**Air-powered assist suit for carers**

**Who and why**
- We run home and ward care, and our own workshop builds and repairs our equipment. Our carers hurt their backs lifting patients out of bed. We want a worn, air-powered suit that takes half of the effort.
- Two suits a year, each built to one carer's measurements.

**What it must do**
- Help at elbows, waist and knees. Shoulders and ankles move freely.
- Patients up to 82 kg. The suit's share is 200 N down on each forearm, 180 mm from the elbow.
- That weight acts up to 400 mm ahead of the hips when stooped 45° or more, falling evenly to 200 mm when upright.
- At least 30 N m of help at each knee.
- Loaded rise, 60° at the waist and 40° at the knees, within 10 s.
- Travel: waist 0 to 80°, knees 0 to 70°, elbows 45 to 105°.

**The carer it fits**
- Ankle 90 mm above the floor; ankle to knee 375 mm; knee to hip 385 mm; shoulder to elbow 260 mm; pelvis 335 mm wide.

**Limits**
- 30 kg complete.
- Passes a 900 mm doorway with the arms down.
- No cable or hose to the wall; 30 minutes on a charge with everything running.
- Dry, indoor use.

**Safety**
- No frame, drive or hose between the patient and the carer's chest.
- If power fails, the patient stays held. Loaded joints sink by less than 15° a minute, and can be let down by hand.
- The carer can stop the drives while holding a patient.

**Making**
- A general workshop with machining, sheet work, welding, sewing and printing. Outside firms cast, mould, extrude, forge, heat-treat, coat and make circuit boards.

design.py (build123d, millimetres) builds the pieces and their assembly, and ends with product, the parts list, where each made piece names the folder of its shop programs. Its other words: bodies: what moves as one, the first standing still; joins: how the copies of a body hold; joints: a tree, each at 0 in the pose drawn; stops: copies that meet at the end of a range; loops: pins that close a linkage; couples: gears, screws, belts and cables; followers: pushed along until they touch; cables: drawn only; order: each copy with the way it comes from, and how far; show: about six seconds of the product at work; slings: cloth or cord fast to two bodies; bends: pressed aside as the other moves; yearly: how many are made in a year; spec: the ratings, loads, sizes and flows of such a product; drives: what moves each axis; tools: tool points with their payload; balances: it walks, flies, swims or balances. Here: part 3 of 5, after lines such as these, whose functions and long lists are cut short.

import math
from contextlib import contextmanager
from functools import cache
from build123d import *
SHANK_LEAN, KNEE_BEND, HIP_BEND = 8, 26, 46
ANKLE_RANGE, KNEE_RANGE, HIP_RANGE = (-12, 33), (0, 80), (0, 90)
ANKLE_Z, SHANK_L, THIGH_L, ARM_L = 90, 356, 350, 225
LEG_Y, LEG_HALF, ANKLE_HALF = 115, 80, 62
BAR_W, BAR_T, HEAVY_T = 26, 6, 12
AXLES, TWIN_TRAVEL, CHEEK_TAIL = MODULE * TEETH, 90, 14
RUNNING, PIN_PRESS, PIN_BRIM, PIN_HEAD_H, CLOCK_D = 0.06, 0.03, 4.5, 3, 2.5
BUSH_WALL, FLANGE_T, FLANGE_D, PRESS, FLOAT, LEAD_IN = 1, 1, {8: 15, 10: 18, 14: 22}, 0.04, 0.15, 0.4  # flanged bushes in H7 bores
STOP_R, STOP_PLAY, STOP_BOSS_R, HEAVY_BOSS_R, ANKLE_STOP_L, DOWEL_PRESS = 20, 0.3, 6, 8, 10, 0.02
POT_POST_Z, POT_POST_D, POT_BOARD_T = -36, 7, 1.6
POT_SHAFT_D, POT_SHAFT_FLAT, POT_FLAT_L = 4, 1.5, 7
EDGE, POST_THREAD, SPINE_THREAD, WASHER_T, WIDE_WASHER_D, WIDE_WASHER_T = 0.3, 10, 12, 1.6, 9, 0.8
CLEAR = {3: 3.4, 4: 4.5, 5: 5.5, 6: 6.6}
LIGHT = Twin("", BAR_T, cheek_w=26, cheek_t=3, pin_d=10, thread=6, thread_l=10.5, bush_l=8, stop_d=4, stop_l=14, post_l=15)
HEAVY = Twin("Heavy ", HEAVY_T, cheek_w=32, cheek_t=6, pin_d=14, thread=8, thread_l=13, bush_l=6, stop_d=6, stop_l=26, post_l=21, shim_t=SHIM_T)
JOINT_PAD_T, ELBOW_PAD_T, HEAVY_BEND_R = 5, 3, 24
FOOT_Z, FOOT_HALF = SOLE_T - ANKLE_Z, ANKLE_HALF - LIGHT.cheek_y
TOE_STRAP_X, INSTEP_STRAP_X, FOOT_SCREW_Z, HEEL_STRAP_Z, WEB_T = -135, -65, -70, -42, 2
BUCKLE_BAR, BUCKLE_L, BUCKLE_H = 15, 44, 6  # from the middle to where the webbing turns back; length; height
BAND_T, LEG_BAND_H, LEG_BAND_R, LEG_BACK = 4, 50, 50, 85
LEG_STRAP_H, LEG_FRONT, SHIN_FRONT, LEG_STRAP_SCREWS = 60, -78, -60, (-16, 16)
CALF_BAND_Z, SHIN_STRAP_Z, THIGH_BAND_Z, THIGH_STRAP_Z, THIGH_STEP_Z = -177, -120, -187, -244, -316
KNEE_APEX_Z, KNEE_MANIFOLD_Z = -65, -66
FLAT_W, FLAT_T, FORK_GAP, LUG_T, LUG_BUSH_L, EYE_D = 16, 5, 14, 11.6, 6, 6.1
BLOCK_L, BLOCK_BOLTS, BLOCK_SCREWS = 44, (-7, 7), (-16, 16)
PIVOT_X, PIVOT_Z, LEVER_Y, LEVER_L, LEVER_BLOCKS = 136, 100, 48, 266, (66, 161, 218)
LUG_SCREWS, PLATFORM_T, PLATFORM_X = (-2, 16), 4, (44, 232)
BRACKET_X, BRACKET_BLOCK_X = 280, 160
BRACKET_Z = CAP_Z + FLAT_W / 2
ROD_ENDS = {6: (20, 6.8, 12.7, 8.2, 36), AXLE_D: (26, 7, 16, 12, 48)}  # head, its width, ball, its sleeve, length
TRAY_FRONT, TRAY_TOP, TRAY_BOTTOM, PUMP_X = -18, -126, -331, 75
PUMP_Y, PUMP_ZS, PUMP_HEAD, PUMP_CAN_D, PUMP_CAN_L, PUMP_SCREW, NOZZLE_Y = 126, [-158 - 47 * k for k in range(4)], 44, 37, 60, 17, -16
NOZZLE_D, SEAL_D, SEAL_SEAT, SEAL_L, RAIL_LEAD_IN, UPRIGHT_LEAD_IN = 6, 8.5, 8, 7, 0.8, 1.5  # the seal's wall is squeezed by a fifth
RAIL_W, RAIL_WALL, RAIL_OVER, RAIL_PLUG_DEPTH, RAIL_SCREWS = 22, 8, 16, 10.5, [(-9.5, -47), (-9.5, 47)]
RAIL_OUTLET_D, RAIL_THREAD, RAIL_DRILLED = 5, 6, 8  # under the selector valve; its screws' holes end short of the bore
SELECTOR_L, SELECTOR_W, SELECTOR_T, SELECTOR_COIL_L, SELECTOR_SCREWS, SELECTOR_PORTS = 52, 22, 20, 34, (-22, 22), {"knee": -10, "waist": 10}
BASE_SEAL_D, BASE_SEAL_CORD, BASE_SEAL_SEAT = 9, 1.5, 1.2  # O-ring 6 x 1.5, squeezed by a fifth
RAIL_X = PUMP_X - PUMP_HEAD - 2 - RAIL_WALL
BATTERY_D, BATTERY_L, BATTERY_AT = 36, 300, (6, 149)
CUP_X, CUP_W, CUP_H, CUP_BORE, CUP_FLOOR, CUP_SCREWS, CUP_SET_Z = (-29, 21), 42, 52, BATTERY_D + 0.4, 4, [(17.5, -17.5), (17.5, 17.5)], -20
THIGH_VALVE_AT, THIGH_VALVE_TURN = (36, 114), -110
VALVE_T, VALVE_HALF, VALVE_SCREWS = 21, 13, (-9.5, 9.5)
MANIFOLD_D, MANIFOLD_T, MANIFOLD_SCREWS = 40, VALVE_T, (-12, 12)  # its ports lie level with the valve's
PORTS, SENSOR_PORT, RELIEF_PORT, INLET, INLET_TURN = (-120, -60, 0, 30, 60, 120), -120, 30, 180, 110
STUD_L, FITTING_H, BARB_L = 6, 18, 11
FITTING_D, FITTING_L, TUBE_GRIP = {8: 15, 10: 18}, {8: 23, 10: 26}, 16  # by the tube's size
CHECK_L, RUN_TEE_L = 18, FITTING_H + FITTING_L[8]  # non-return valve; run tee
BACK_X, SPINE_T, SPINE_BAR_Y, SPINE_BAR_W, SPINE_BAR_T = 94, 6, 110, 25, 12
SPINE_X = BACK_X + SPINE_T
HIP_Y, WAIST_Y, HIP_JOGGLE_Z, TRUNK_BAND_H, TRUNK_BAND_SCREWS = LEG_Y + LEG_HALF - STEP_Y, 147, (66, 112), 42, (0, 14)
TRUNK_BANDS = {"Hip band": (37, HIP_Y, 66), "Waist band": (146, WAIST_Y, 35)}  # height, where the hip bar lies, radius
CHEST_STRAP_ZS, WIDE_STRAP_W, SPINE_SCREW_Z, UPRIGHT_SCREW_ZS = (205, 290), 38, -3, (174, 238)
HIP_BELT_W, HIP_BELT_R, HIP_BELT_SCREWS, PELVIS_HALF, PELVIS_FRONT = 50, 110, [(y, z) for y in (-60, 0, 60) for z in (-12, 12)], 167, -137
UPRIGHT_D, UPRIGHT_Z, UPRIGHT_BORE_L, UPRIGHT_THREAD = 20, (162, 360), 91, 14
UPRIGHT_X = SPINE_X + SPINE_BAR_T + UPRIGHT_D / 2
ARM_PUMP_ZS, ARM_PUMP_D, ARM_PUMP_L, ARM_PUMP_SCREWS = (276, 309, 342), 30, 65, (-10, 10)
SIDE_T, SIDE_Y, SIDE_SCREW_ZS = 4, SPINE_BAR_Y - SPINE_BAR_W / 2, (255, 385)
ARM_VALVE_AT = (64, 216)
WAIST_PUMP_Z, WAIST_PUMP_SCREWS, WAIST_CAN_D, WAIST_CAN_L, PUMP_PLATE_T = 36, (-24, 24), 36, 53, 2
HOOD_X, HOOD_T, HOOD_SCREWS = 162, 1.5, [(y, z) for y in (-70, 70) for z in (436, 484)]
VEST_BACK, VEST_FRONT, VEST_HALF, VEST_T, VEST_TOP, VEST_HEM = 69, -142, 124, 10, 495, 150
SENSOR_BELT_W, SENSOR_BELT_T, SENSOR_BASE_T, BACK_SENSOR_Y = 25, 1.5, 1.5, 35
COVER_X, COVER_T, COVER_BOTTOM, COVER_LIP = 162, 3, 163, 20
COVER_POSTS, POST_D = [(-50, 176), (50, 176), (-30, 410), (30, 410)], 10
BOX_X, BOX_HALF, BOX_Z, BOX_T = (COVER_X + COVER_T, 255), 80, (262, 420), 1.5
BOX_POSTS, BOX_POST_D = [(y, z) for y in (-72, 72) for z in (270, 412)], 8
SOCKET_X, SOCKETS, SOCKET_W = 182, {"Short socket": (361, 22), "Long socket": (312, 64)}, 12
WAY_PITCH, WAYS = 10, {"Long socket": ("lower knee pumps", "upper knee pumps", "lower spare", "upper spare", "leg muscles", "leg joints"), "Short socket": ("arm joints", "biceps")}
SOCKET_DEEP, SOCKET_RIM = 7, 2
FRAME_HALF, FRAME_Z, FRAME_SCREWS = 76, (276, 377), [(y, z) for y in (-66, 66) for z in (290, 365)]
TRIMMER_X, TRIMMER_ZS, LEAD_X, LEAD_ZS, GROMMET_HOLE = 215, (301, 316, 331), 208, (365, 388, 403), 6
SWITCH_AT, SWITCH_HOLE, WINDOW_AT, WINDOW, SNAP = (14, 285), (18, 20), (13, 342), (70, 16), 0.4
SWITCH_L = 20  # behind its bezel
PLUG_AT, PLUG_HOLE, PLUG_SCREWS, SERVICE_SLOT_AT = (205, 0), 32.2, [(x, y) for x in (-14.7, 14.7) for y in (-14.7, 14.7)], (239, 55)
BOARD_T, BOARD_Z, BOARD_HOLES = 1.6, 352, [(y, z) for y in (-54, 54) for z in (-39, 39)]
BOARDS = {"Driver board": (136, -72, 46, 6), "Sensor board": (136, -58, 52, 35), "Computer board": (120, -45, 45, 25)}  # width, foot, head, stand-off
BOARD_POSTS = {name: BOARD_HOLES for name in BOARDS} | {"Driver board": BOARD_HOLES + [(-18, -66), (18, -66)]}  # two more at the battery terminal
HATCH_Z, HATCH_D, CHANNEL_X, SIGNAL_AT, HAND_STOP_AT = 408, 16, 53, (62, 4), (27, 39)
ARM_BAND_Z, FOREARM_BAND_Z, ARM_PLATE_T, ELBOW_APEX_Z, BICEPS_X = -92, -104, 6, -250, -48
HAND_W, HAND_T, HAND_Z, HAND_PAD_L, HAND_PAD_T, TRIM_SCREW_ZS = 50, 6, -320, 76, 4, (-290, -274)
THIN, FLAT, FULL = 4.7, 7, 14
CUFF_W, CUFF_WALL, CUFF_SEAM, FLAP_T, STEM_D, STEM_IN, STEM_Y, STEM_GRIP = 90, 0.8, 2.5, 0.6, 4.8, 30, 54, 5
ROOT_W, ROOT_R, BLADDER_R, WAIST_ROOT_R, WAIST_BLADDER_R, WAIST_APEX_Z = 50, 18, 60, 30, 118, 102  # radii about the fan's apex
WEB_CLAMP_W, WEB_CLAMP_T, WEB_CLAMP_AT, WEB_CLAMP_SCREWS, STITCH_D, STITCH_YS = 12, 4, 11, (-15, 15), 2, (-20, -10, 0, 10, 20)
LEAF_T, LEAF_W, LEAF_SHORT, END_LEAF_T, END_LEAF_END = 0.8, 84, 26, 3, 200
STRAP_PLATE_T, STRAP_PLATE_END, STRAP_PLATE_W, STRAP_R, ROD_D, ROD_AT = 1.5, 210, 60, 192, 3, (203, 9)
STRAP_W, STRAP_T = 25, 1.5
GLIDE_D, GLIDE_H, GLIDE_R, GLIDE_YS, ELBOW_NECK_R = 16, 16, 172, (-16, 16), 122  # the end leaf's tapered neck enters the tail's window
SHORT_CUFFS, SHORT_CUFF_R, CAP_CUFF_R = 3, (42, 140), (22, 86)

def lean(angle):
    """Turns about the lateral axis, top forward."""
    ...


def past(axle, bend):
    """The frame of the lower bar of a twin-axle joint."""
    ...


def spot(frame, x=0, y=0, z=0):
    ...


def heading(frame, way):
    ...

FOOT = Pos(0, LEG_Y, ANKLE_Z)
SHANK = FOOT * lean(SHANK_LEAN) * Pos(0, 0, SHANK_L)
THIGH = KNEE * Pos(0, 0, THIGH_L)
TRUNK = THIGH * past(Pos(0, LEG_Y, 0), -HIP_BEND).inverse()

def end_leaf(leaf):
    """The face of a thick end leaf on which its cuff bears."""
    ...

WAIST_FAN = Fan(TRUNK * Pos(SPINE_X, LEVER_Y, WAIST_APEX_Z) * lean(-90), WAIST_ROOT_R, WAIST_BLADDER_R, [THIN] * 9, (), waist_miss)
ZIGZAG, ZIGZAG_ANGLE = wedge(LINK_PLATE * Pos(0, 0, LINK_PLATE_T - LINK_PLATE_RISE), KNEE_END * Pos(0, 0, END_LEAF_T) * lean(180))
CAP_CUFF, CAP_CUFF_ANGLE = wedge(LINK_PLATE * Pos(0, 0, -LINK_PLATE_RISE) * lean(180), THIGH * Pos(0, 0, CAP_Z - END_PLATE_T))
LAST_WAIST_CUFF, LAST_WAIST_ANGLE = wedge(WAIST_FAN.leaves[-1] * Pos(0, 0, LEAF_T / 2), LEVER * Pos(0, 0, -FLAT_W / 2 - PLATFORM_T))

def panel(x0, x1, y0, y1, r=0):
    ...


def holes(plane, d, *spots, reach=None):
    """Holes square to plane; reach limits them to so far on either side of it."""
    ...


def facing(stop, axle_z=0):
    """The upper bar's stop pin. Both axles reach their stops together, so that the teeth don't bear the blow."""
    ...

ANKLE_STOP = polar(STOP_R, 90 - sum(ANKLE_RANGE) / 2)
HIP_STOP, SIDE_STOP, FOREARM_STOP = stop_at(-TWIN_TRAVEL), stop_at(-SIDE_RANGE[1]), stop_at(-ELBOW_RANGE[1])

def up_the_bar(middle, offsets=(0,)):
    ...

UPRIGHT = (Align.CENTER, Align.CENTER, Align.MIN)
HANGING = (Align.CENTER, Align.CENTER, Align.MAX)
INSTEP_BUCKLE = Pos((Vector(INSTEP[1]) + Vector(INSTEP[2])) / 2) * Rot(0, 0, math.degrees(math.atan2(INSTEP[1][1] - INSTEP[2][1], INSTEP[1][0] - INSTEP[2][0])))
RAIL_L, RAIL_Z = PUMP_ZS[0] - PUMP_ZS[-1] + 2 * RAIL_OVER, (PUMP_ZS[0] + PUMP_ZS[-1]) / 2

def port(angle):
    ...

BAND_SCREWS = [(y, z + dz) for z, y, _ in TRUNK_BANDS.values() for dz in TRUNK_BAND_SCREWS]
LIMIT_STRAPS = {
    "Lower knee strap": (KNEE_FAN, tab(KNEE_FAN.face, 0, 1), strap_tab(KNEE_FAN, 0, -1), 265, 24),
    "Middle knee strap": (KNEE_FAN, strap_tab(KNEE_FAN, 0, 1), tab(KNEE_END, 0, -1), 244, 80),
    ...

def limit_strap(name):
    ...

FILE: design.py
def make_lower_elbow_strap():
    return limit_strap("Lower elbow strap")


# Bought parts, to their catalogue sizes

BUTTON_HEAD, CAP_HEAD = {3: (5.7, 1.65), 4: (7.6, 2.2), 5: (9.5, 2.75), 6: (10.5, 3.3)}, {3: 5.5, 4: 7, 5: 8.5, 6: 10}
HEXAGON = {3: 5.5, 4: 7, 5: 8, 6: 10, 8: 13, 10: 16}
KEY = {3: 2, 4: 2.5, 5: 3, 6: 4}


def hexagon(across, z0, z1, mode=Mode.ADD, plane=Plane.XY):
    with BuildSketch(plane.offset(z0)) as outline:
        RegularPolygon(across / 2, 6, major_radius=False)
    extrude(outline.sketch, amount=z1 - z0, mode=mode)


def barrel(d, z0, z1, plane=Plane.XY, mode=Mode.ADD):
    with Locations(plane.offset(z0)):
        Cylinder(d / 2, z1 - z0, align=UPRIGHT, mode=mode)


def make_button_screw(d, length):
    across, high = BUTTON_HEAD[d]
    with BuildPart() as part:
        with BuildSketch(Plane.XZ):
            Polygon((0, -length), (d / 2, -length), (d / 2, 0), (across / 2, 0), (across / 2, high * 0.2), (across * 0.4, high * 0.65), (across * 0.24, high), (0, high), align=None)
        revolve(axis=Axis.Z)
        hexagon(KEY[d], high * 0.3, high, Mode.SUBTRACT)
    return part.part


def make_webbing_screw(length):
    """Button screw with a captive wide washer; z from the washer's underside."""
    with BuildPart() as part:
        barrel(WIDE_WASHER_D, 0, WIDE_WASHER_T)
        add(Pos(0, 0, WIDE_WASHER_T) * make_button_screw(3, length))
    return part.part


def make_webbing_nut():
    with BuildPart() as part:
        barrel(WIDE_WASHER_D, 0, WIDE_WASHER_T)
        add(Pos(0, 0, WIDE_WASHER_T) * make_nut(3, 2.4, collar=1.6))
        Hole(1.5)
    return part.part


def make_cap_screw(d, length):
    with BuildPart() as part:
        barrel(d, -length, 0)
        barrel(CAP_HEAD[d], 0, d)
        hexagon(KEY[d] * 1.25, d * 0.45, d, Mode.SUBTRACT)
    return part.part


def make_nut(d, high, collar=0):
    with BuildPart() as part:
        hexagon(HEXAGON[d], 0, high)
        if collar:
            barrel(HEXAGON[d] - 0.6, high, high + collar)
        Hole(d / 2)
    return part.part


def make_pin(d, z0, z1, bore=0):
    with BuildPart() as part:
        barrel(d, z0, z1)
        if bore:
            Hole(bore / 2)
    return part.part


def make_bush(bore, length):
    """z out of the bar's face, on which its flange stops it."""
    with BuildPart() as part:
        barrel(bore + 2 * BUSH_WALL + PRESS, FLANGE_T - length, 0)
        chamfer(part.edges().sort_by(Axis.Z)[0], EDGE)
        barrel(FLANGE_D[bore], 0, FLANGE_T)
        Hole(bore / 2)
    return part.part


def make_plug():
    with BuildPart() as part:
        barrel(10, -8, 0)
        hexagon(5, -4, 0, Mode.SUBTRACT)
    return part.part


def make_glide():
    with BuildPart() as part:
        barrel(GLIDE_D, 0, GLIDE_H - GLIDE_D / 2)
        with Locations((0, 0, GLIDE_H - GLIDE_D / 2)):
            Sphere(GLIDE_D / 2, arc_size1=0, align=(Align.CENTER, Align.CENTER, Align.MIN))
        barrel(4, -END_LEAF_T, 0)
    return part.part


def make_sleeve_stud():
    with BuildPart() as part:
        barrel(9, 0, 2)
        fillet(part.edges().sort_by(Axis.Z)[-1], 1.5)
    return part.part


def make_stand_off(length):
    with BuildPart() as part:
        hexagon(5.5, 0, length)
        barrel(3, -5, 0)
        barrel(3, length - min(length - 1, 7), length, mode=Mode.SUBTRACT)
    return part.part


def pillow(root, nose, length, less):
    with BuildPart() as part:
        for x, half in ((0, root), (length, nose)):
            with BuildSketch(Plane.YZ.offset(x)):
                SlotOverall(CUFF_W - 2 * less, 2 * (half - less))
        loft(ruled=True)
        for x, half, way in ((0, root, -1), (length, nose, 1)):
            with BuildSketch(Plane.YZ.offset(x)):
                SlotOverall(CUFF_W - 2 * less, 2 * (half - less))
                split(bisect_by=Plane.XZ, keep=Keep.BOTTOM)
            revolve(axis=Axis((x, 0, 0), (0, way, 0)), revolution_arc=180)
    return part.part


def cuff(angle, start, reach, flap, stem_x, flap_w=ROOT_W, less=0):
    """A cuff as it lies in a wedge: hollow, with a sewn edge, a root flap and a barbed stem for 4 mm hose. x is measured from the wedge's apex;
    less: what the leaves take of its half thickness."""
    rise = math.tan(math.radians(angle / 2))
    root = (start * rise - less) * math.cos(math.radians(angle / 2))
    length = (reach - start - root) / (1 + rise)
    nose, stem, side = root + length * rise, Plane((stem_x, 0, 0), z_dir=(0, 1, 0)), CUFF_W / 2 + CUFF_SEAM
    edge = [(flap, flap_w / 2), (start - 4, flap_w / 2), (start + 10, side), (reach + CUFF_SEAM, side)]
    with BuildPart() as part:
        add(Pos(start, 0, 0) * pillow(root, nose, length, 0))
        with BuildSketch() as seam:
            Polygon(*[(x, -y) for x, y in edge], *edge[::-1], align=None)
            fillet(seam.vertices().group_by(Axis.X)[-1], min(nose, 18))
        extrude(amount=FLAP_T / 2, both=True)
        barrel(STEM_D, CUFF_W / 2 - 4, STEM_Y, stem)
        add(Pos(start, 0, 0) * pillow(root, nose, length, CUFF_WALL), mode=Mode.SUBTRACT)
        barrel(3, CUFF_W / 2 - 4, STEM_Y, stem, Mode.SUBTRACT)
    return part.part


def make_fan_cuff(fan, angle):
    return cuff(angle, fan.bladder_r - 4, fan.reach, fan.root_r, fan.bladder_r + STEM_IN, less=LEAF_T / 2)


LAST_WAIST_SHIFT = spot(LAST_WAIST_CUFF.inverse() * WAIST_FAN.leaves[-1]).X  # its wedge has an apex of its own
SHORT_STEM_X, CAP_STEM_X, LAST_WAIST_STEM_X = 95, 50, LAST_WAIST_SHIFT + WAIST_BLADDER_R + STEM_IN


def make_last_waist_cuff():
    return cuff(LAST_WAIST_ANGLE, *[LAST_WAIST_SHIFT + r for r in (WAIST_BLADDER_R - 4, WAIST_FAN.reach, WAIST_ROOT_R)], LAST_WAIST_STEM_X)


def make_short_cuff():
    return cuff(ZIGZAG_ANGLE / SHORT_CUFFS, *SHORT_CUFF_R, 22, SHORT_STEM_X, 36)


def make_cap_cuff():
    return cuff(CAP_CUFF_ANGLE, *CAP_CUFF_R, 10, CAP_STEM_X, 36)


def make_potentiometer():
    outward = Plane.XZ.reverse()
    with BuildPart() as part:
        extrude(Plane.XZ * panel(-9, 9, POT_POST_Z - 7, 11, 4), amount=-POT_BOARD_T)
        barrel(15, POT_BOARD_T, POT_BOARD_T + 4, outward)
        holes(Plane.XZ, 9, (0, 0))
        barrel(12, POT_BOARD_T + 0.9, POT_BOARD_T + 2.6, outward, Mode.SUBTRACT)
        holes(Plane.XZ, CLEAR[3], (0, POT_POST_Z))
    return part.part


def make_potentiometer_rotor():
    with BuildPart() as part:
        barrel(8.9, 0, POT_BOARD_T + 4)
        barrel(11.6, POT_BOARD_T + 1, POT_BOARD_T + 2.5)
        with BuildSketch():
            Circle(POT_SHAFT_D / 2 + 0.02)
            add(panel(POT_SHAFT_FLAT + 0.02, 3, -2, 2), mode=Mode.SUBTRACT)
        extrude(amount=POT_BOARD_T + 4, mode=Mode.SUBTRACT)
    return part.part


def make_rod_end(size):
    """Male rod end; its shank points down."""
    head, width, ball, _, length = ROD_ENDS[size]
    with BuildPart() as part:
        Cylinder(head / 2, width, rotation=(90, 0, 0))
        barrel(size, -length, 2 - head / 2)
        Sphere(ball / 2 + 0.05, mode=Mode.SUBTRACT)
    return part.part


def make_rod_end_ball(size):
    *_, ball, sleeve, _ = ROD_ENDS[size]
    with BuildPart() as part:
        Sphere(ball / 2)
        Cylinder(sleeve / 2, FORK_GAP, rotation=(90, 0, 0))
        holes(Plane.XZ, size + 0.05, (0, 0))
    return part.part


def make_pump_head():
    with BuildPart() as part:
        extrude(panel(-PUMP_HEAD / 2, PUMP_HEAD / 2, -PUMP_HEAD / 2, PUMP_HEAD / 2, 4), amount=-PUMP_HEAD + 5)
        extrude(Plane.XY.offset(5 - PUMP_HEAD) * panel(-PUMP_HEAD / 2 + 1, PUMP_HEAD / 2 - 1, -PUMP_HEAD / 2 + 1, PUMP_HEAD / 2 - 1, 5), amount=-5)
        for z in (-14, -28):  # seams of the housing
            extrude(Plane.XY.offset(z) * (panel(-23, 23, -23, 23) - panel(-21.5, 21.5, -21.5, 21.5, 3.5)), amount=0.6, mode=Mode.SUBTRACT)
        barrel(NOZZLE_D, -PUMP_HEAD - 8, -PUMP_HEAD, Plane((0, NOZZLE_Y, 0)))
        holes(Plane((0, 0, -PUMP_HEAD)), 3.5, (0, NOZZLE_Y), reach=8)
        holes(Plane.XY, 3, *PUMP_HOLES, reach=8)
    return part.part


PUMP_HOLES = [(x, y) for x in (-PUMP_SCREW, PUMP_SCREW) for y in (-PUMP_SCREW, PUMP_SCREW)]


def make_pump_motor(d, length):
    with BuildPart() as part:
        barrel(d, 0, length)
        fillet(part.edges().sort_by(Axis.Z)[-1], 2)
        barrel(13, length, length + 4)
        with Locations((0, 0, length - 9)), PolarLocations(d / 2, 4, 45):  # cooling slots
            Box(2, 3, 5, mode=Mode.SUBTRACT)
        with Locations((0, 0, 12)), PolarLocations(d / 2, 4, 45):  # staked holes of the magnets' clips
            Cylinder(1.25, 2, rotation=(0, 90, 0), mode=Mode.SUBTRACT)
        barrel(d + 1, length - 4.5, length - 4, mode=Mode.SUBTRACT)  # seam of the end cap
        barrel(d - 1, length - 4.5, length - 4)
        with Locations((0, 0, length)), PolarLocations(d / 2 - 5, 2):  # terminals
            Box(0.8, 4, 5, align=UPRIGHT)
    return part.part


def cloverleaf(z0, z1, less=0):
    with BuildSketch(Plane.XY.offset(z0)) as outline:
        RectangleRounded(62 - less, 32 - less, 9)
        RectangleRounded(34 - less, 62 - less, 9)
    extrude(outline.sketch, amount=z1 - z0)


WAIST_HEAD_L, WAIST_PORT_Z = 30, -38


def make_waist_pump_head():
    with BuildPart() as part:
        cloverleaf(-WAIST_HEAD_L, 0)
        inlet = Plane((0, 0, -WAIST_HEAD_L / 2), (0, 0, 1), (1, 0, 0))
        hexagon(14, 31, 39, plane=inlet)
        barrel(8, 32, 39, inlet, Mode.SUBTRACT)
        holes(Plane.XY, 3, *[(x, 0) for x in WAIST_PUMP_SCREWS], reach=8)
    return part.part


def make_waist_pump_cover():
    with BuildPart() as part:
        cloverleaf(-WAIST_HEAD_L - 3, -WAIST_HEAD_L, 2)
        barrel(16, WAIST_PORT_Z, -WAIST_HEAD_L - 3)
        barrel(10, WAIST_PORT_Z, WAIST_PORT_Z + STUD_L + 1, mode=Mode.SUBTRACT)
        with Locations((0, 0, -WAIST_HEAD_L - 3)), PolarLocations(23, 4):  # screw heads
            Cylinder(2.8, 1.8, align=HANGING)
    return part.part


def make_arm_pump():
    with BuildPart() as part:
        barrel(ARM_PUMP_D, 0, 32)
        barrel(ARM_PUMP_D - 3, 32, ARM_PUMP_L)
        barrel(NOZZLE_D, SIDE_Y - SIDE_T - SPINE_BAR_Y + 5, 0)
        holes(Plane.XY.offset(-6), 3.5, (0, 0), reach=6)
        holes(Plane.XY, 3, *[(0, y) for y in ARM_PUMP_SCREWS], reach=7)
    return part.part


COIL_AXIS = Plane((0, 0, 12), z_dir=(1, 0, 0))


def make_valve_coil():
    with BuildPart() as part:
        extrude(panel(14, 52, -14, 14, 3), amount=VALVE_T + 2)
        barrel(13, 52, 54, COIL_AXIS)  # its nut
        barrel(9, 53, 54, COIL_AXIS, Mode.SUBTRACT)
    return part.part


def make_valve():
    """A port on each side; the button in its end lets the air out by hand."""
    with BuildPart() as part:
        extrude(panel(-14, 14, -VALVE_HALF, VALVE_HALF, 1.5), amount=VALVE_T)
        barrel(7, -16, -14, COIL_AXIS)
        holes(Plane.XY, CLEAR[3], *[(x, 0) for x in VALVE_SCREWS])
        for side in (-1, 1):
            holes(Plane(valve_port(side)), 10, (0, 0), reach=STUD_L + 1)
    return part.part


def valve_port(side):
    return Pos(0, side * VALVE_HALF, VALVE_T / 2) * Rot(-90 * side, 0, 0)


def make_selector_valve():
    """The air comes in through its base. It leaves by the knee's port, or, with current, by the waist's; the other port is shut"""
    with BuildPart() as part:
        Box(SELECTOR_L, SELECTOR_W, SELECTOR_T, align=UPRIGHT)
        holes(Plane.XY, CLEAR[3], *[(x, 0) for x in SELECTOR_SCREWS])
        holes(Plane.XY.offset(SELECTOR_T), 10, *[(x, 0) for x in SELECTOR_PORTS.values()], reach=STUD_L + 1)
        holes(Plane.XY, BASE_SEAL_D, (0, 0), reach=BASE_SEAL_SEAT)
        holes(Plane.XY, RAIL_OUTLET_D, (0, 0), reach=STUD_L)
    return part.part


def make_selector_coil():
    with BuildPart() as part:
        extrude(Plane.XY.offset(1) * panel(SELECTOR_L / 2, SELECTOR_L / 2 + SELECTOR_COIL_L, -SELECTOR_W / 2, SELECTOR_W / 2, 3), amount=SELECTOR_T + 2)
    return part.part


def make_selector_seal():
    with BuildPart() as part:
        with Locations((0, 0, BASE_SEAL_SEAT / 2)):
            Torus((BASE_SEAL_D - BASE_SEAL_CORD) / 2, BASE_SEAL_CORD / 2)
    return part.part


def make_silencer():
    with BuildPart() as part:
        barrel(10, -STUD_L, 0)
        barrel(15, 0, 27)
        chamfer(part.edges().sort_by(Axis.Z)[-1], 1.5)
    return part.part


def make_fitting(arms, tube):
    """Push-in elbow or tee on an M10 stud; its tubes leave along x."""
    d, length = FITTING_D[tube], FITTING_L[tube]
    with BuildPart() as part:
        barrel(10, -STUD_L, 0)
        hexagon(14, 0, 5)
        barrel(12, 5, FITTING_H)
        sockets = [Plane((0, 0, FITTING_H), z_dir=(way, 0, 0)) for way in arms]
        for socket in sockets:
            barrel(d - 2, -6.5 if len(arms) == 1 else 0, length - TUBE_GRIP, socket)
            barrel(d, length - TUBE_GRIP, length - 3, socket)
            barrel(d - 3, length - 3, length, socket)  # release collar
        for socket in sockets:
            barrel(tube + 0.2, length - TUBE_GRIP + 1, length, socket, Mode.SUBTRACT)
            barrel(6, -3, length, socket, Mode.SUBTRACT)
        barrel(5, -STUD_L, FITTING_H, mode=Mode.SUBTRACT)
    return part.part


def make_run_tee(tube):
    """Push-in tee with one tube in line with its M10 stud, and one along x."""
    with BuildPart() as part:
        add(make_fitting((1,), tube))
        barrel(FITTING_D[tube] - 2, FITTING_H, RUN_TEE_L - TUBE_GRIP)
        barrel(FITTING_D[tube], RUN_TEE_L - TUBE_GRIP, RUN_TEE_L - 3)
        barrel(FITTING_D[tube] - 3, RUN_TEE_L - 3, RUN_TEE_L)  # release collar
        Hole(2.5)
        barrel(6, 0, FITTING_L[tube], Plane.YZ.shift_origin((0, 0, FITTING_H)), Mode.SUBTRACT)
        barrel(tube + 0.2, RUN_TEE_L - TUBE_GRIP + 1, RUN_TEE_L, mode=Mode.SUBTRACT)
    return part.part


def make_non_return_valve():
    """Parts a fan and its exhaust valve from the pumps; its rubber lip isn't drawn. On the thigh it also lifts the knee's tee over the waist's elbow"""
    with BuildPart() as part:
        barrel(10, -STUD_L, 0)
        hexagon(14, 0, CHECK_L)
        Hole(3)
        barrel(10, CHECK_L - STUD_L - 1, CHECK_L, mode=Mode.SUBTRACT)
    return part.part


def make_barb(d, stud_l, across):
    with BuildPart() as part:
        barrel(d, -stud_l, 0)
        hexagon(across, 0, 3)
        barrel(4.6, 3, BARB_L)
        Hole(1.4)
    return part.part


def make_relief_valve():
    with BuildPart() as part:
        barrel(5, -4, 0)
        hexagon(8, 0, 5)
        barrel(8, 5, 20)
        barrel(2.8, -4, 4, mode=Mode.SUBTRACT)
        holes(Plane.XZ, 2.5, (0, 12))
    return part.part


def make_release_valve():
    """The elbow's relief valve, with a knob that lets the arm down while it is pulled"""
    with BuildPart() as part:
        add(make_relief_valve())
        barrel(4, 20, 24)
        barrel(9, 24, 28)
    return part.part


def make_pressure_sensor():
    with BuildPart() as part:
        barrel(5, -4, 0)
        hexagon(8, 0, 4)
        extrude(Plane.XY.offset(4) * panel(-5.5, 5.5, -5.5, 5.5, 2), amount=22)
    return part.part


def make_hose_branch():
    with BuildPart() as part:
        barrel(11, -4, 4)
        chamfer(part.edges().filter_by(GeomType.CIRCLE), 1)
        Hole(3.1)
    return part.part


def make_cable_tie(d):
    with BuildPart() as part:
        barrel(d + 2, -1.75, 1.75)
        extrude(panel(d / 2, d / 2 + 4.5, -2.5, 2.5), amount=2.5, both=True)
        Hole(d / 2)
    return part.part


def make_battery():
    """Four cells 32 x 70 end to end in a rigid tube, with the protection board and the fuse above them. Ni-MH cells that fit this stick hold much less,
    so these are lithium iron phosphate"""
    with BuildPart() as part:
        barrel(BATTERY_D, 0, BATTERY_L)
        fillet(part.edges().filter_by(GeomType.CIRCLE), 3)
    return part.part


def latches(half, width, deep, t):
    """The two snap arms of a part that clips into 1.5 mm sheet"""
    with BuildSketch(Plane.YZ) as barbs:
        Polygon((half - t, -deep), (half, -deep), (half + SNAP, -BOX_T), (half - t, -BOX_T), align=None)
        mirror(about=Plane.YZ)
    extrude(barbs.sketch, amount=width / 2, both=True)
    with BuildSketch(Plane.YZ) as slits:
        add(panel(half - t - 2 * SNAP, half - t, 1 - deep, 0) + panel(half - t, half, -SNAP, 0))
        mirror(about=Plane.YZ)
    extrude(slits.sketch, amount=width / 2, both=True, mode=Mode.SUBTRACT)


def make_socket(length):
    """Panel socket strip; z out of the wall."""
    with BuildPart() as part:
        extrude(panel(-SOCKET_W / 2, SOCKET_W / 2, -length / 2, length / 2), amount=-SOCKET_DEEP)
        extrude(panel(-SOCKET_W / 2 - 1, SOCKET_W / 2 + 1, -length / 2 - 1, length / 2 + 1), amount=SOCKET_RIM)
        latches(length / 2, SOCKET_W, SOCKET_DEEP, 0.6)
        with Locations((0, 0, SOCKET_RIM)), GridLocations(1, WAY_PITCH, 1, length // WAY_PITCH):
            Box(7, 7.5, 2 * SOCKET_RIM, align=HANGING, mode=Mode.SUBTRACT)
    return part.part


def make_grommet(hole, wall, bore):
    """z out of the wall."""
    with BuildPart() as part:
        barrel(hole, -wall, 0)
        barrel(hole + 3, 0, 1.5)
        barrel(hole + 3 * SNAP, -wall - 1.5, -wall)
        Hole(bore / 2)
    return part.part


def make_receptacle():
    """MIL-DTL-5015 box receptacle, shell 20, thread 1 1/4-18; z out of the wall."""
    with BuildPart() as part:
        extrude(panel(-19, 19, -19, 19, 4), amount=2.5)
        barrel(SHELL_D, -10, 17)
        holes(Plane.XY, CLEAR[3], *PLUG_SCREWS)
    return part.part


def make_round_plug():
    with BuildPart() as part:
        z = 8
        for d, length in ((37, 16), (33, 3), (35, 7), (30, 8), (33, 5), (27, 5), (31, 9), (24, 4), (27, 8)):
            barrel(d, z, z + length)
            z += length
        barrel(SHELL_D, 8, 17, mode=Mode.SUBTRACT)
        extrude(Plane.XY.offset(z - 8) * panel(-4, 4, -19, 19, 2), amount=7)  # cable clamp
        with Locations(Plane.YZ.offset(4)), Locations((-15.5, z - 4.5), (15.5, z - 4.5)):  # its screws
            Cylinder(2.7, 2, align=UPRIGHT)
        with Locations((0, 0, 16)), PolarLocations(18.5, 18):  # flutes of the coupling nut
            Box(1.2, 2, 12, mode=Mode.SUBTRACT)
    return part.part


SHELL_D, BOOT_Z = 31.75, (73, 112)


def grown(size, by, r=0):
    return panel(-size[0] / 2 - by, size[0] / 2 + by, -size[1] / 2 - by, size[1] / 2 + by, r)


def make_switch(hole):
    with BuildPart() as part:
        extrude(grown(hole, 0), amount=-SWITCH_L)
        extrude(grown(hole, 2, 1), amount=5)
        latches(hole[1] / 2, hole[0], 12, 1)
        extrude(Plane.XY.offset(1) * grown(hole, -1.5), amount=4, mode=Mode.SUBTRACT)
    return part.part


def make_switch_cap(hole):
    with BuildPart() as part:
        extrude(Plane.XY.offset(1) * grown(hole, -1.6, 1), amount=6)
    return part.part


def make_muscle_sensor():
    with BuildPart() as part:
        extrude(panel(-10, 10, -10, 10, 4), amount=SENSOR_BASE_T)
        barrel(10, SENSOR_BASE_T, SENSOR_BASE_T + 3)
        with Locations((0, 0, SENSOR_BASE_T + 3)):
            Sphere(2)
    return part.part


def buckle_half(width, way):
    """Half of a side-release buckle; the webbing passes up through its slot, and is pulled tight over the bar behind it."""
    side = width / 2 + 4.5
    extrude(Plane.XY.offset(WEB_T / 2) * panel(0, way * BUCKLE_L / 2, -side, side, 3), amount=BUCKLE_H)
    with Locations((way * (BUCKLE_BAR + 0.5), 0, 0)):
        Box(2 * WEB_T + 2, width + 1, 4 * BUCKLE_H, mode=Mode.SUBTRACT)


def prongs(width, mode):
    with Locations((0, 0, (WEB_T + BUCKLE_H) / 2)), GridLocations(1, width - 6, 1, 2):
        Box(20, 5, 3, mode=mode)


def make_buckle(width):
    with BuildPart() as part:
        buckle_half(width, 1)
        prongs(width, Mode.SUBTRACT)
    return part.part


def make_buckle_tongue(width):
    with BuildPart() as part:
        buckle_half(width, -1)
        prongs(width, Mode.ADD)
    return part.part


TRIM_AXIS = Plane((12, 0, sum(TRIM_SCREW_ZS) / 2 - 22), z_dir=(0, -1, 0))


def make_trim_pot():
    with BuildPart() as part:
        extrude(Plane.YZ * panel(-12, 12, TRIM_AXIS.origin.Z - 9, TRIM_SCREW_ZS[1] + 5), amount=2)
        extrude(Plane.XZ.offset(10) * panel(0, 21, TRIM_AXIS.origin.Z - 9, TRIM_AXIS.origin.Z + 9), amount=2)
        holes(Plane.YZ, CLEAR[3], *up_the_bar(0, TRIM_SCREW_ZS), reach=2)
        barrel(17, -4, 10, TRIM_AXIS)
        hexagon(11, 12, 14, plane=TRIM_AXIS)  # the bush's nut
        barrel(6, 14, 16, TRIM_AXIS)
    return part.part


def make_trim_knob():
    with BuildPart() as part:
        barrel(19, 16, 30, TRIM_AXIS)
        chamfer(part.edges().sort_by(Axis.Y)[0], 1)
        barrel(15, 29.5, 30, TRIM_AXIS, Mode.SUBTRACT)  # seam round its cap
        barrel(14, 29.5, 30, TRIM_AXIS)
    return part.part


# Where each copy sits, what it moves with, and the way it comes in

places, bodies, joins, order = {}, {"trunk": []}, [], []
joints, couples, stops, loops, followers, drives, slings, bends, tools, cables, fans, stems = [], [], [], [], [], [], [], [], [], [], {}, {}
benches = [order]
BACK, FORE, OUT, IN, UP, DOWN = (1, 0, 0), (-1, 0, 0), (0, 1, 0), (0, -1, 0), (0, 0, 1), (0, 0, -1)
OUTWARD, REARWARD = Rot(-90, 0, 0), Rot(0, 90, 0)  # turn a piece's z outward, or to the back
REAR_FACE = Plane.YZ.location


def rounded(vector):
    return [round(v, 9) for v in vector]


class Side:
    """Fits pieces to one side of the suit. Frames are those of the right side; the left is their mirror image."""

    def __init__(self, name, hand):
        self.name, self.hand = name, hand

    def named(self, what):
        return what if what == "trunk" else f"{self.name} {what}"

    def mirrored(self, vector):
        return Vector(vector.X, self.hand * vector.Y, vector.Z)

    def point(self, frame, *at):
        return rounded(self.mirrored(spot(frame, *at)))

    def way(self, frame, way):
        return rounded(self.mirrored(heading(frame, way)))

    def put(self, piece, body, at, way=UP, travel=40, flip="y", join=(), **more):
        """flip: the axis across which the piece is its own mirror image; way: in the piece's frame."""
        turn = {axis: -1 if axis == flip and self.hand < 0 else 1 for axis in "xyz"}
        places.setdefault(piece, []).append(Plane(self.point(at), self.mirrored(heading(at, (turn["x"], 0, 0))), self.mirrored(heading(at, (0, 0, turn["z"])))).location)
        copy = f"{piece}-{len(places[piece])}"
        bodies.setdefault(self.named(body), []).append(copy)
        benches[-1].append({"put": [copy], **(more or ({"from": self.way(at, way), "travel": travel} if benches[-1] else {}))})
        joins.extend([copy, other, join[-1]] for other in join[:-1])
        return copy

    def unit(self, body, at, pieces, way=UP, travel=40, flip="y", join=()):
        """The parts of one bought unit go in together; a part that moves is given with its own body and place, and is even about y."""
        parts = [(piece, body, at) if isinstance(piece, str) else piece for piece in pieces]
        first = self.put(*parts[0], way, travel, flip, join)
        others = [self.put(*part, flip=flip if part[1] == body else "y") for part in parts[1:]]
        del benches[-1][-len(others):]
        benches[-1][-1]["put"] += others
        return [first, *others]

    def screws(self, piece, body, frame, out, *spots):
        """Screws, nuts or pins whose z points along out."""
        travel = 8 + int(piece.rpartition("x")[2]) if "x" in piece else 14
        return [self.put(piece, body, frame * Plane(at, z_dir=out).location, UP, travel) for at in spots]

    @contextmanager
    def group(self, name, frame, way, travel):
        benches.append([])
        yield
        steps = benches.pop()
        order.append({"group": self.named(name), "steps": steps})
        benches[-1].append({"put": ["@" + self.named(name)], "from": self.way(frame, way), "travel": travel})

    def hinge(self, name, on, moves, frame, axis, span=None, **more):
        joints.append({"name": self.named(name), "type": "hinge", "on": self.named(on), "moves": self.named(moves), "at": self.point(frame),
                       "axis": [self.hand * v for v in self.way(frame, axis)], **({"range": rounded(span)} if span else {}), **more})
        return self.named(name)

    def loop(self, first, second, frame):
        loops.append({"between": [self.named(first), self.named(second)], "at": self.point(frame), "axis": self.way(frame, OUT)})

    def bushes(self, body, frame, holder, bore, length, t, sides=(1, -1)):
        for out in sides:
            self.put(f"Flanged bush {bore}x{length}", body, frame * Pos(0, out * t / 2, 0) * Rot(-90 * out, 0, 0), UP, length + 2, join=(holder, "press"))


RIGHT, LEFT = Side("right", 1), Side("left", -1)


def seat(s, twin, body, bar, axle, stop, out=1):
    """Bushes and stop pin go into a bar on the bench press; a gauge under the bar stops the pin."""
    s.bushes(body, axle, bar, twin.pin_d, twin.bush_l, twin.bar_t, (1, -1) if twin is HEAVY else (-out,))
    return s.put(f"Hardened dowel {twin.stop_d}x{twin.stop_l}", body, axle * Pos(stop[0], -twin.stop_l / 2, stop[1]) * OUTWARD, UP, twin.stop_l + 2, join=(bar, "press"))


def fit_shims(s, twin, link, frame, side, travel, **way):
    """One on each pin, against the inner (-1) or outer (1) cheek."""
    for z in (0, -AXLES) if twin.shim_t else ():
        s.put("Shim", link, frame * Pos(0, side * (twin.cheek_y - twin.shim_t / 2), z) * OUTWARD, UP, travel, **way)


def open_twin(s, twin, link, axle, bend, sensing=False, out=1):
    """The inner cheek, with both its pins pressed in, goes onto the upper bar; the lower bar then slides onto the second pin."""
    frame, travel = axle * lean(bend / 2), twin.face_y + twin.pot_y + POT_FLAT_L + 2
    with s.group(link, frame, (0, -out, 0), travel if sensing else travel - POT_FLAT_L):
        cheek = s.put(twin.named("inner cheek"), link, frame * Pos(0, -out * (twin.cheek_y + twin.cheek_t / 2), 0))
        if sensing:
            s.put("Dowel 2.5x6", link, frame * Pos(twin.clock_r, -twin.face_y - PIN_HEAD_H, -AXLES) * OUTWARD, DOWN, 8, join=(cheek, "press"))
        pins = [s.put(twin.named(piece), link, frame * Pos(0, 0, z) * Rot(-90 * out, 0, 0), DOWN, travel, join=(cheek, "press"))
                for piece, z in (("joint pin", 0), ("sensor pin" if sensing else "joint pin", -AXLES))]
        fit_shims(s, twin, link, frame, -1, travel)
    return cheek, pins


def close_twin(s, twin, link, axle, bend, out=1, **way):
    frame = axle * lean(bend / 2)
    fit_shims(s, twin, link, frame, 1, 30, **way)
    s.put(twin.named("outer cheek"), link, frame * Pos(0, out * (twin.cheek_y + twin.cheek_t / 2), 0), (0, out, 0), 30, **way)
    for piece, y in (("Washer", 0), ("Lock nut", WASHER_T)):
        for z in (0, -AXLES):
            s.put(f"{piece} M{twin.thread}", link, frame * Pos(0, out * (twin.face_y + y), z) * Rot(-90 * out, 0, 0), UP, 22)


def fit_pot(s, twin, link, axle, bend, lower_body):
    frame, lower = axle * lean(bend / 2), past(axle, bend)
    s.put(twin.named("pot post"), lower_body, lower * Pos(0, twin.bar_t / 2, POT_POST_Z) * OUTWARD, UP, 15)
    s.unit(lower_body, lower * Pos(0, twin.pot_y, 0), ["Potentiometer", ("Potentiometer rotor", link, frame * Pos(0, twin.pot_y, -AXLES) * OUTWARD)], OUT, 15, "x")
    s.screws("Cap screw M3x30" if twin is HEAVY else "Cap screw M3x22", lower_body, lower, OUT, (0, twin.pot_y + POT_BOARD_T, POT_POST_Z))


def pad_twin(s, twin, link, axle, bend, pins, out=1):
    piece, t = ("Joint pad", JOINT_PAD_T) if twin is HEAVY else ("Elbow pad", ELBOW_PAD_T)
    s.put(piece, link, axle * lean(bend / 2) * Pos(0, -out * (twin.face_y + PIN_HEAD_H + t / 2), 0), (0, -out, 0), 8, join=(*pins, "glue"))


def twin_axes(s, name, upper, lower, axle, bend, sense, pose, span, bars, stop=None, **more):
    """Each axle takes half of the bend: the teeth make the second follow the first."""
    axis, halves = (0, -sense, 0), [(end - pose) / 2 for end in span]
    first = s.hinge(name, upper, name + " cheeks", axle, axis, halves, **more)
    second = s.hinge(name + " second axle", name + " cheeks", lower, past(axle, bend), axis, halves)
    couples.append({"follows": second, "drive": first, "ratio": 1, "between": bars[::-1]})
    if stop:
        stops.extend({"joint": first, "at": end, "between": stop} for end in halves)
    return first


def put_cuff(s, name, piece, body, at, stem_x, taped_to, out=1, way=BACK, travel=40):
    """Its stem points outward, on either side of the suit. Double-sided tape keeps it in its place on the plates."""
    stems.setdefault(s.named(name), []).append((body, spot(at, stem_x, out * STEM_Y), heading(at, (0, -out, 0))))
    return s.put(piece, body, at * Rot(0 if out > 0 else 180, 0, 0), way, travel, "z", (*taped_to, "glue"))

def sew_fan(s, name, fan, first_body, span, last_leaf, out=1, **more):
    """On the bench, cuffs and leaves are sewn to the root web by turns. The web takes the outward pull of every cuff, and bends with the cuff's root flap."""
    web, body, cuffs, leaves = s.put(f"{name.title()} root web", first_body, fan.face), first_body, [], []
    swells, fans[s.named(name)] = sorted(fan.swell(end) for end in span), []
    for k, angle in enumerate(fan.angles):
        piece, last = {THIN: "Thin cuff", FLAT: "Flat cuff", FULL: "Full cuff"}.get(angle, f"Last {name} cuff"), k == len(fan.angles) - 1
        leaf, root = f"{name} leaf {k + 1}", fan.cuffs[k] * Pos(math.hypot(fan.root_r, fan.pitch(angle) / 2), 0, 0)
        cuffs.append(put_cuff(s, name, piece, leaf if last else body, fan.cuffs[k], fan.bladder_r + STEM_IN, [copy for _, copy in leaves[-1:]], out))
        fans[s.named(name)].append(s.hinge(leaf, body, leaf, root, IN, [angle * (swell - 1) for swell in swells], flexes=cuffs[-1], holds_by="load", **({} if last else more)))
        slings.append([cuffs[-1], s.named(body), s.named(leaf)])
        piece, at = "Waist leaf" if fan is WAIST_FAN else "Strap plate" if k in fan.strap_plates else "Leaf", fan.leaves[k]
        if last and last_leaf:
            piece, at = last_leaf, end_leaf(at)
        body = leaf
        leaves.append((body, s.put(piece, body, at, BACK, 40, join=(cuffs[-1], "glue"))))
        if k in fan.strap_plates:
            s.put(f"Dowel {ROD_D}x{STRAP_PLATE_W}", body, at * Pos(ROD_AT[0], -STRAP_PLATE_W / 2, ROD_AT[1] - STRAP_PLATE_T / 2) * OUTWARD, UP, STRAP_PLATE_W + 5,
                  join=(leaves[-1][1], "press"))
    slings.append([web, s.named(first_body), s.named(body)])
    joins.extend([copy, web, "sew"] for copy in (cuffs[0], cuffs[-1])[fan is WAIST_FAN:])
    return cuffs, leaves


def clamp_fan(s, fan, body, plate_t):
    clamp = fan.face * Pos(fan.root_r + WEB_CLAMP_AT, 0, -plate_t - STRAP_T) * Rot(180, 0, 0)
    s.put("Web clamp", body, clamp, UP, 12)
    s.screws("Button screw M4x10", body, clamp, UP, *[(0, y, WEB_CLAMP_T) for y in WEB_CLAMP_SCREWS])


def fit_limit_straps(s, fan, holders, out=1):
    """holders: the bodies that the straps run between, in turn."""
    straps = [(strap, row) for strap, row in LIMIT_STRAPS.items() if row[0] is fan]
    for (strap, _), near, far in zip(straps, holders, holders[1:]):
        slings.append([s.put(strap, far if "leaf" in far else near, fan.apex, (0, out, 0), 80), s.named(near), s.named(far)])
    for holder, at in ((holders[0], straps[0][1][1]), (holders[-1], straps[-1][1][2])):
        s.screws("Webbing screw M3x6", holder, at, UP, (0, 0, STRAP_T))
    for holder, (_, below), (_, above) in zip(holders[1:], straps, straps[1:]):
        thick = (above[1].position - below[2].position).length > 2
        s.screws(f"Webbing screw M3x{12 if thick else 10}", holder, above[1], UP, (0, 0, STRAP_T))
        s.screws("Webbing nut", holder, below[2], UP, (0, 0, STRAP_T))


def fit_fitting(s, body, at, turn, tube=8, kind="Elbow"):
    """An elbow or tee, swivelled by turn."""
    s.put(f"{kind} fitting {tube}", body, at * Rot(0, 0, turn), UP, STUD_L + 1)


def fit_manifold(s, body, at, inlet_turn, sensor_port=SENSOR_PORT, tube=8, kind="Elbow", relief="Relief valve", check=None):
    """at: z outward. On the left side the manifold is turned over. check: a non-return valve under the inlet's fitting."""
    s.put("Manifold", body, at * Pos(0, 0, MANIFOLD_T * (s is LEFT)), UP, 30, "z")
    for angle in PORTS:
        s.put({sensor_port: "Pressure sensor", RELIEF_PORT: relief}.get(angle, "Hose barb"), body, at * port(angle), UP, 5)
    mouth = at * port(INLET)
    if check:
        s.put(check, body, mouth, UP, STUD_L + 1)
        mouth = mouth * Pos(0, 0, CHECK_L)
    fit_fitting(s, body, mouth, inlet_turn, tube, kind)


def fit_valve(s, body, at, vent, feed_turn, tube=8):
    """The silencer sits in the port on the side vent, the feed opposite; without a tube's size, the feed is a barb."""
    s.unit(body, at, ["Exhaust valve", "Valve coil"], UP, 30)
    s.put("Silencer", body, at * valve_port(vent), UP, STUD_L + 1)
    if tube:
        fit_fitting(s, body, at * valve_port(-vent), feed_turn, tube)
    else:
        s.put("Valve barb", body, at * valve_port(-vent), UP, STUD_L + 1)


def screw_valve(s, body, at):
    s.screws("Cap screw M3x25", body, at, UP, *[(x, 0, VALVE_T) for x in VALVE_SCREWS])


def fit_bolts(s, body, block, extra=0):
    """Two bolts through a bar block and the bars on both its sides."""
    y = FORK_GAP / 2 + FLAT_T
    s.screws(f"Cap screw M4x{35 if extra else 30}", body, block, OUT, *[(x, y + extra, 0) for x in BLOCK_BOLTS])
    s.screws("Lock nut M4", body, block, IN, *[(x, -y, 0) for x in BLOCK_BOLTS])


def fit_pivot(s, body, frame, brought=None):
    """The M6 bolt through the two bars of a fork; brought: where bolt and nut come from, if not along the axle."""
    for piece, out, travel in (("Cap screw M6x35", 1, 43), ("Lock nut M6", -1, 14)):
        way = {"path": [s.way(frame, (0, out * travel, 0)), s.way(frame, brought)]} if brought else {}
        s.put(piece, body, frame * Pos(0, out * (FORK_GAP / 2 + FLAT_T), 0) * Rot(-90 * out, 0, 0), UP, travel, **way)


HIP = TRUNK * Pos(0, HIP_Y, 0)


def fit_trunk():
    """Back frame and waist, with the hip bars that the legs hang on."""
    c, parts = RIGHT, {}
    parts["spine"] = c.put("Spine plate", "trunk", TRUNK * Pos(BACK_X, 0, 0))
    for name, (z, *_) in TRUNK_BANDS.items():
        c.put(name, "trunk", TRUNK * Pos(0, 0, z), FORE, 60)
    for s in (LEFT, RIGHT):
        s.put("Spine bar", "trunk", TRUNK * Pos(SPINE_X, SPINE_BAR_Y, 0), BACK, 30)
        s.screws("Button screw M5x20", "trunk", TRUNK, FORE, *[(BACK_X - BAND_T, SPINE_BAR_Y, z) for _, z in BAND_SCREWS])
        s.screws("Button screw M5x16", "trunk", TRUNK, FORE, (BACK_X, SPINE_BAR_Y, SPINE_SCREW_Z))
        with s.group("hip bar", TRUNK, IN, 30):
            parts[s, "hip bar"] = s.put(f"{s.name.title()} hip bar", "trunk", HIP)
            seat(s, HEAVY, "trunk", parts[s, "hip bar"], HIP, facing(HIP_STOP))
        s.screws("Button screw M5x16", "trunk", TRUNK, OUT, *[(0, y + HEAVY_T / 2 + BAND_T, z) for y, z in BAND_SCREWS])
        pivot = TRUNK * Pos(PIVOT_X, LEVER_Y, PIVOT_Z)
        with s.group("lever lug", TRUNK, BACK, 30):
            s.bushes("trunk", pivot, s.put("Lever lug", "trunk", pivot), LIGHT.pin_d, LUG_BUSH_L, LUG_T)
            s.put("Pivot sleeve", "lever", pivot * OUTWARD * Pos(0, 0, -FORK_GAP / 2), UP, 18)
        s.screws("Button screw M5x16", "trunk", TRUNK, FORE, *[(BACK_X, LEVER_Y, PIVOT_Z + z) for z in LUG_SCREWS])
    return parts


def fit_arm_air(s):
    """Three pumps blow into the upright; its tee feeds the elbow and the exhaust valve."""
    y = SIDE_Y - SIDE_T
    with s.group("arm valve", ARM_VALVE, UP, 30):
        fit_valve(s, "trunk", ARM_VALVE, 1, ARM_VALVE_TURN, 10)
    screw_valve(s, "trunk", ARM_VALVE)
    with s.group("arm pumps", TRUNK, BACK, 80):
        s.put("Side plate", "trunk", TRUNK * Pos(0, SIDE_Y - SIDE_T / 2, 0))
        for z in ARM_PUMP_ZS:
            pump = s.put("Arm pump", "trunk", TRUNK * Pos(UPRIGHT_X, y, z) * Rot(90, 0, 0), UP, 20, "x")
            s.put("Nozzle seal", "trunk", TRUNK * Pos(UPRIGHT_X, SIDE_Y, z) * OUTWARD, UP, 10, join=(pump, "press"))
            s.screws("Button screw M3x8", "trunk", TRUNK, OUT, *[(UPRIGHT_X, SIDE_Y, z + dz) for dz in ARM_PUMP_SCREWS])
        with s.group("upright", TRUNK, OUT, 20):
            s.put(f"{s.name.title()} upright", "trunk", TRUNK * Pos(UPRIGHT_X, SPINE_BAR_Y, 0))
            s.put("Non-return valve", "trunk", UPRIGHT_TOP, UP, 10)
            s.put("Tee fitting", "trunk", TEE, UP, 10)
    s.screws("Cap screw M4x30", "trunk", TRUNK, OUT, *[(SPINE_X + SPINE_BAR_T / 2, SIDE_Y + SPINE_BAR_W, z) for z in SIDE_SCREW_ZS])
    s.screws("Cap screw M5x30", "trunk", TRUNK, FORE, *[(BACK_X, SPINE_BAR_Y, z) for z in UPRIGHT_SCREW_ZS])


ARM_VALVE, ARM_VALVE_TURN = TRUNK * Plane((SPINE_X, *ARM_VALVE_AT), x_dir=IN, z_dir=BACK).location, 40
UPRIGHT_TOP = TRUNK * Pos(UPRIGHT_X, SPINE_BAR_Y, UPRIGHT_Z[1])
TEE = UPRIGHT_TOP * Pos(0, 0, CHECK_L) * Rot(0, 0, 90)
BOARD_XS = dict(zip(BOARDS, [BOX_X[0] + sum(row[3] + BOARD_T for row in list(BOARDS.values())[:k + 1]) - BOARD_T for k in range(len(BOARDS))]))
PLUG = TRUNK * Pos(*PLUG_AT, BOX_Z[0]) * Rot(180, 0, 0)


def fit_controller():
    c = RIGHT
    c.put("Hood", "trunk", TRUNK, BACK, 70)
    c.screws("Button screw M3x5", "trunk", TRUNK, BACK, *[(SPINE_X + HOOD_T, y, z) for y, z in HOOD_SCREWS])
    for y, z in COVER_POSTS:
        c.put("Cover post", "trunk", TRUNK * Pos(SPINE_X, y, z) * REARWARD)
        c.screws("Button screw M4x16", "trunk", TRUNK, FORE, (BACK_X, y, z))
    with c.group("back cover", TRUNK, BACK, 30):
        cover = c.put("Back cover", "trunk", TRUNK * Pos(COVER_X, 0, 0))
        c.put("Hatch grommet", "trunk", TRUNK * Pos(BOX_X[0], 0, HATCH_Z) * REARWARD, UP, 8, join=(cover, "snap"))
        for y, z in BOX_POSTS:
            c.put("Box post", "trunk", TRUNK * Pos(BOX_X[0], y, z) * REARWARD)
            c.screws("Button screw M3x8", "trunk", TRUNK, FORE, (COVER_X, y, z))
        frame = c.put("Socket frame", "trunk", TRUNK, BACK, 30)
        c.screws("Button screw M3x5", "trunk", TRUNK, BACK, *[(BOX_X[0] + BOX_T, y, z) for y, z in FRAME_SCREWS])
        for s in (LEFT, RIGHT):
            for name, (z, _) in SOCKETS.items():
                s.put(name, "trunk", TRUNK * Pos(SOCKET_X, FRAME_HALF, z) * OUTWARD, UP, 10, join=(frame, "snap"))
    c.screws("Button screw M4x8", "trunk", TRUNK, BACK, *[(BOX_X[0], y, z) for y, z in COVER_POSTS])
    for name, x in BOARD_XS.items():
        for y, z in BOARD_POSTS[name]:
            c.put(f"Stand-off {BOARDS[name][3]} long", "trunk", TRUNK * Pos(x - BOARDS[name][3], y, BOARD_Z + z) * REARWARD, UP, 12)
        c.put(name, "trunk", TRUNK * Pos(x, 0, BOARD_Z) * REAR_FACE, UP, 100)
        c.screws("Button screw M3x5", "trunk", TRUNK, BACK, *[(x + BOARD_T, y, BOARD_Z + z) for y, z in BOARD_POSTS[name] if (y, z) not in BOARD_HOLES])
    c.screws("Button screw M3x6", "trunk", TRUNK, BACK, *[(x + BOARD_T, y, BOARD_Z + z) for y, z in BOARD_HOLES])
    with c.group("control box", TRUNK, BACK, 100):
        box = c.put("Control box", "trunk", TRUNK)
        c.unit("trunk", TRUNK * Pos(BOX_X[1], *SWITCH_AT) * REAR_FACE, ["Power switch", "Switch cap"], UP, 25, join=(box, "snap"))
        for z in LEAD_ZS:
            LEFT.put("Grommet", "trunk", TRUNK * Pos(LEAD_X, BOX_HALF, z) * OUTWARD, UP, 6, join=(box, "snap"))
        c.put("Receptacle", "trunk", PLUG, UP, 14)
        c.screws("Button screw M3x8", "trunk", PLUG, UP, *[(x, y, 2.5) for x, y in PLUG_SCREWS])
        c.screws("Lock nut M3", "trunk", PLUG, DOWN, *[(x, y, -BOX_T) for x, y in PLUG_SCREWS])
    c.screws("Brass screw M3x8", "trunk", TRUNK, BACK, *[(BOX_X[1], y, z) for y, z in BOX_POSTS])
    c.unit("trunk", PLUG, ["Round plug", "Plug boot"], UP, 14)


KNEE_MANIFOLD = SHANK * Pos(0, LEG_HALF + BAR_T / 2, KNEE_MANIFOLD_Z) * OUTWARD
THIGH_VALVE = THIGH * Pos(*THIGH_VALVE_AT, TRAY_TOP) * Rot(0, 0, 180)
RAIL = THIGH * Pos(RAIL_X, PUMP_Y + NOZZLE_Y, RAIL_Z)
SELECTOR = RAIL * Pos(RAIL_WALL - RAIL_W, 0, 0) * lean(90)
TO_KNEE, TO_WAIST = [SELECTOR * Pos(x, 0, SELECTOR_T) for x in SELECTOR_PORTS.values()]
KNEE_TEE = TO_KNEE * Pos(0, 0, CHECK_L)
THIGH_PUMPS = [THIGH * Pos(PUMP_X, PUMP_Y, z) * REARWARD for z in PUMP_ZS]
BATTERY = THIGH * Pos(*BATTERY_AT, TRAY_BOTTOM - CUP_H + CUP_FLOOR)
BRACKET_TIP = THIGH * Pos(BRACKET_X, 0, BRACKET_Z)
THIGH_SENSOR_Z, ARM_SENSOR_Z = THIGH_STRAP_Z - (LEG_STRAP_H + SENSOR_BELT_W) / 2, ARM_BAND_Z - (WIDE_STRAP_W + SENSOR_BELT_W) / 2
BACK_SENSOR_X, BACK_SENSOR_Z = VEST_BACK - VEST_T - SENSOR_BELT_T, VEST_HEM


def fit_buckle(s, body, at, width, *straps):
    """The webbing is sewn round the bar of the buckle, and drawn tight through its tongue. straps: for each its piece, place and flip."""
    wide = {STRAP_W: "Buckle", WIDE_STRAP_W: "Wide buckle", HIP_BELT_W: "Belt buckle"}[width]
    halves = s.unit(body, at, [wide, wide + " tongue"])
    webbing = [s.put(piece, body, place, flip=flip, in_place="threaded") for piece, place, flip in straps]
    joins.append([webbing[0], halves[0], "sew"])


def fit_straps(s, body, at, strap):
    """The two halves of a limb's strap, with the hook and loop between them."""
    under = s.put(f"{strap.name} strap", body, at, FORE, 40, "z")
    lap = s.put(f"{strap.name} strap lap", body, at, FORE, 30, "z", (under, "sew"))
    s.put(f"{strap.name} flap", body, at, FORE, 80, "z", (lap, "sew"))
    return under


def fit_sensor_belt(s, piece, body, at, front, holder):
    """It is tacked to the edge of the strap in front, so that it comes on with the suit."""
    belt = s.put(piece, body, at, FORE, 60, "z", (holder, "sew"))
    s.put("Muscle sensor", body, at * Pos(front + SENSOR_BELT_T, 0, 0) * REARWARD, UP, 15, join=(belt, "glue"))


def fit_foot(s, shank_bars):
    foot = s.put("Foot plate", "foot", FOOT, DOWN, 130)
    for out in (1, -1):
        flush = SHANK * Pos(ANKLE_STOP[0], out * (ANKLE_HALF + BAR_T / 2 - ANKLE_STOP_L), ANKLE_STOP[1] - SHANK_L) * Rot(-90 * out, 0, 0)
        pin = s.put(f"Dowel {LIGHT.stop_d}x{ANKLE_STOP_L}", "shank", flush, UP, ANKLE_STOP_L + 2, join=(shank_bars[out], "press"))
        s.put("Ankle pin", "foot", FOOT * Pos(0, out * ANKLE_HALF, 0) * Rot(-90 * out, 0, 0), DOWN, 28)
        s.screws("Washer M6", "foot", FOOT, (0, out, 0), (0, out * (ANKLE_HALF + LIGHT.cheek_y), 0))
        s.screws("Lock nut M6", "foot", FOOT, (0, out, 0), (0, out * (ANKLE_HALF + LIGHT.cheek_y + WASHER_T), 0))
    s.put("Sole", "foot", FOOT * Pos(0, 0, -ANKLE_Z), DOWN, 20, join=(foot, "glue"))
    s.put("Toe strap", "foot", FOOT * Pos(TOE_STRAP_X, 0, 0), UP, 30)
    instep = FOOT * Pos(INSTEP_STRAP_X, 0, 0)
    with s.group("instep", FOOT, UP, 30):
        fit_buckle(s, "foot", instep * REAR_FACE * INSTEP_BUCKLE * OUTWARD, STRAP_W, ("Instep tab", instep, "x"), ("Instep strap", instep, "x"))
    s.put("Heel strap", "foot", FOOT * Pos(0, 0, HEEL_STRAP_Z), BACK, 80)
    for out in (1, -1):
        y = out * (FOOT_HALF + WEB_T)
        s.screws("Webbing screw M3x6", "foot", FOOT, (0, out, 0), (TOE_STRAP_X, y, FOOT_SCREW_Z), (INSTEP_STRAP_X, y, FOOT_SCREW_Z), (0, y, HEEL_STRAP_Z))
    span = [end - SHANK_LEAN for end in ANKLE_RANGE]
    ankle = s.hinge("ankle", "shank", "foot", FOOT, OUT, span, holds_by="hand", after={s.named("hip"): 2, s.named("knee"): -10})
    stops.extend({"joint": ankle, "at": end, "between": [pin, foot]} for end in span)
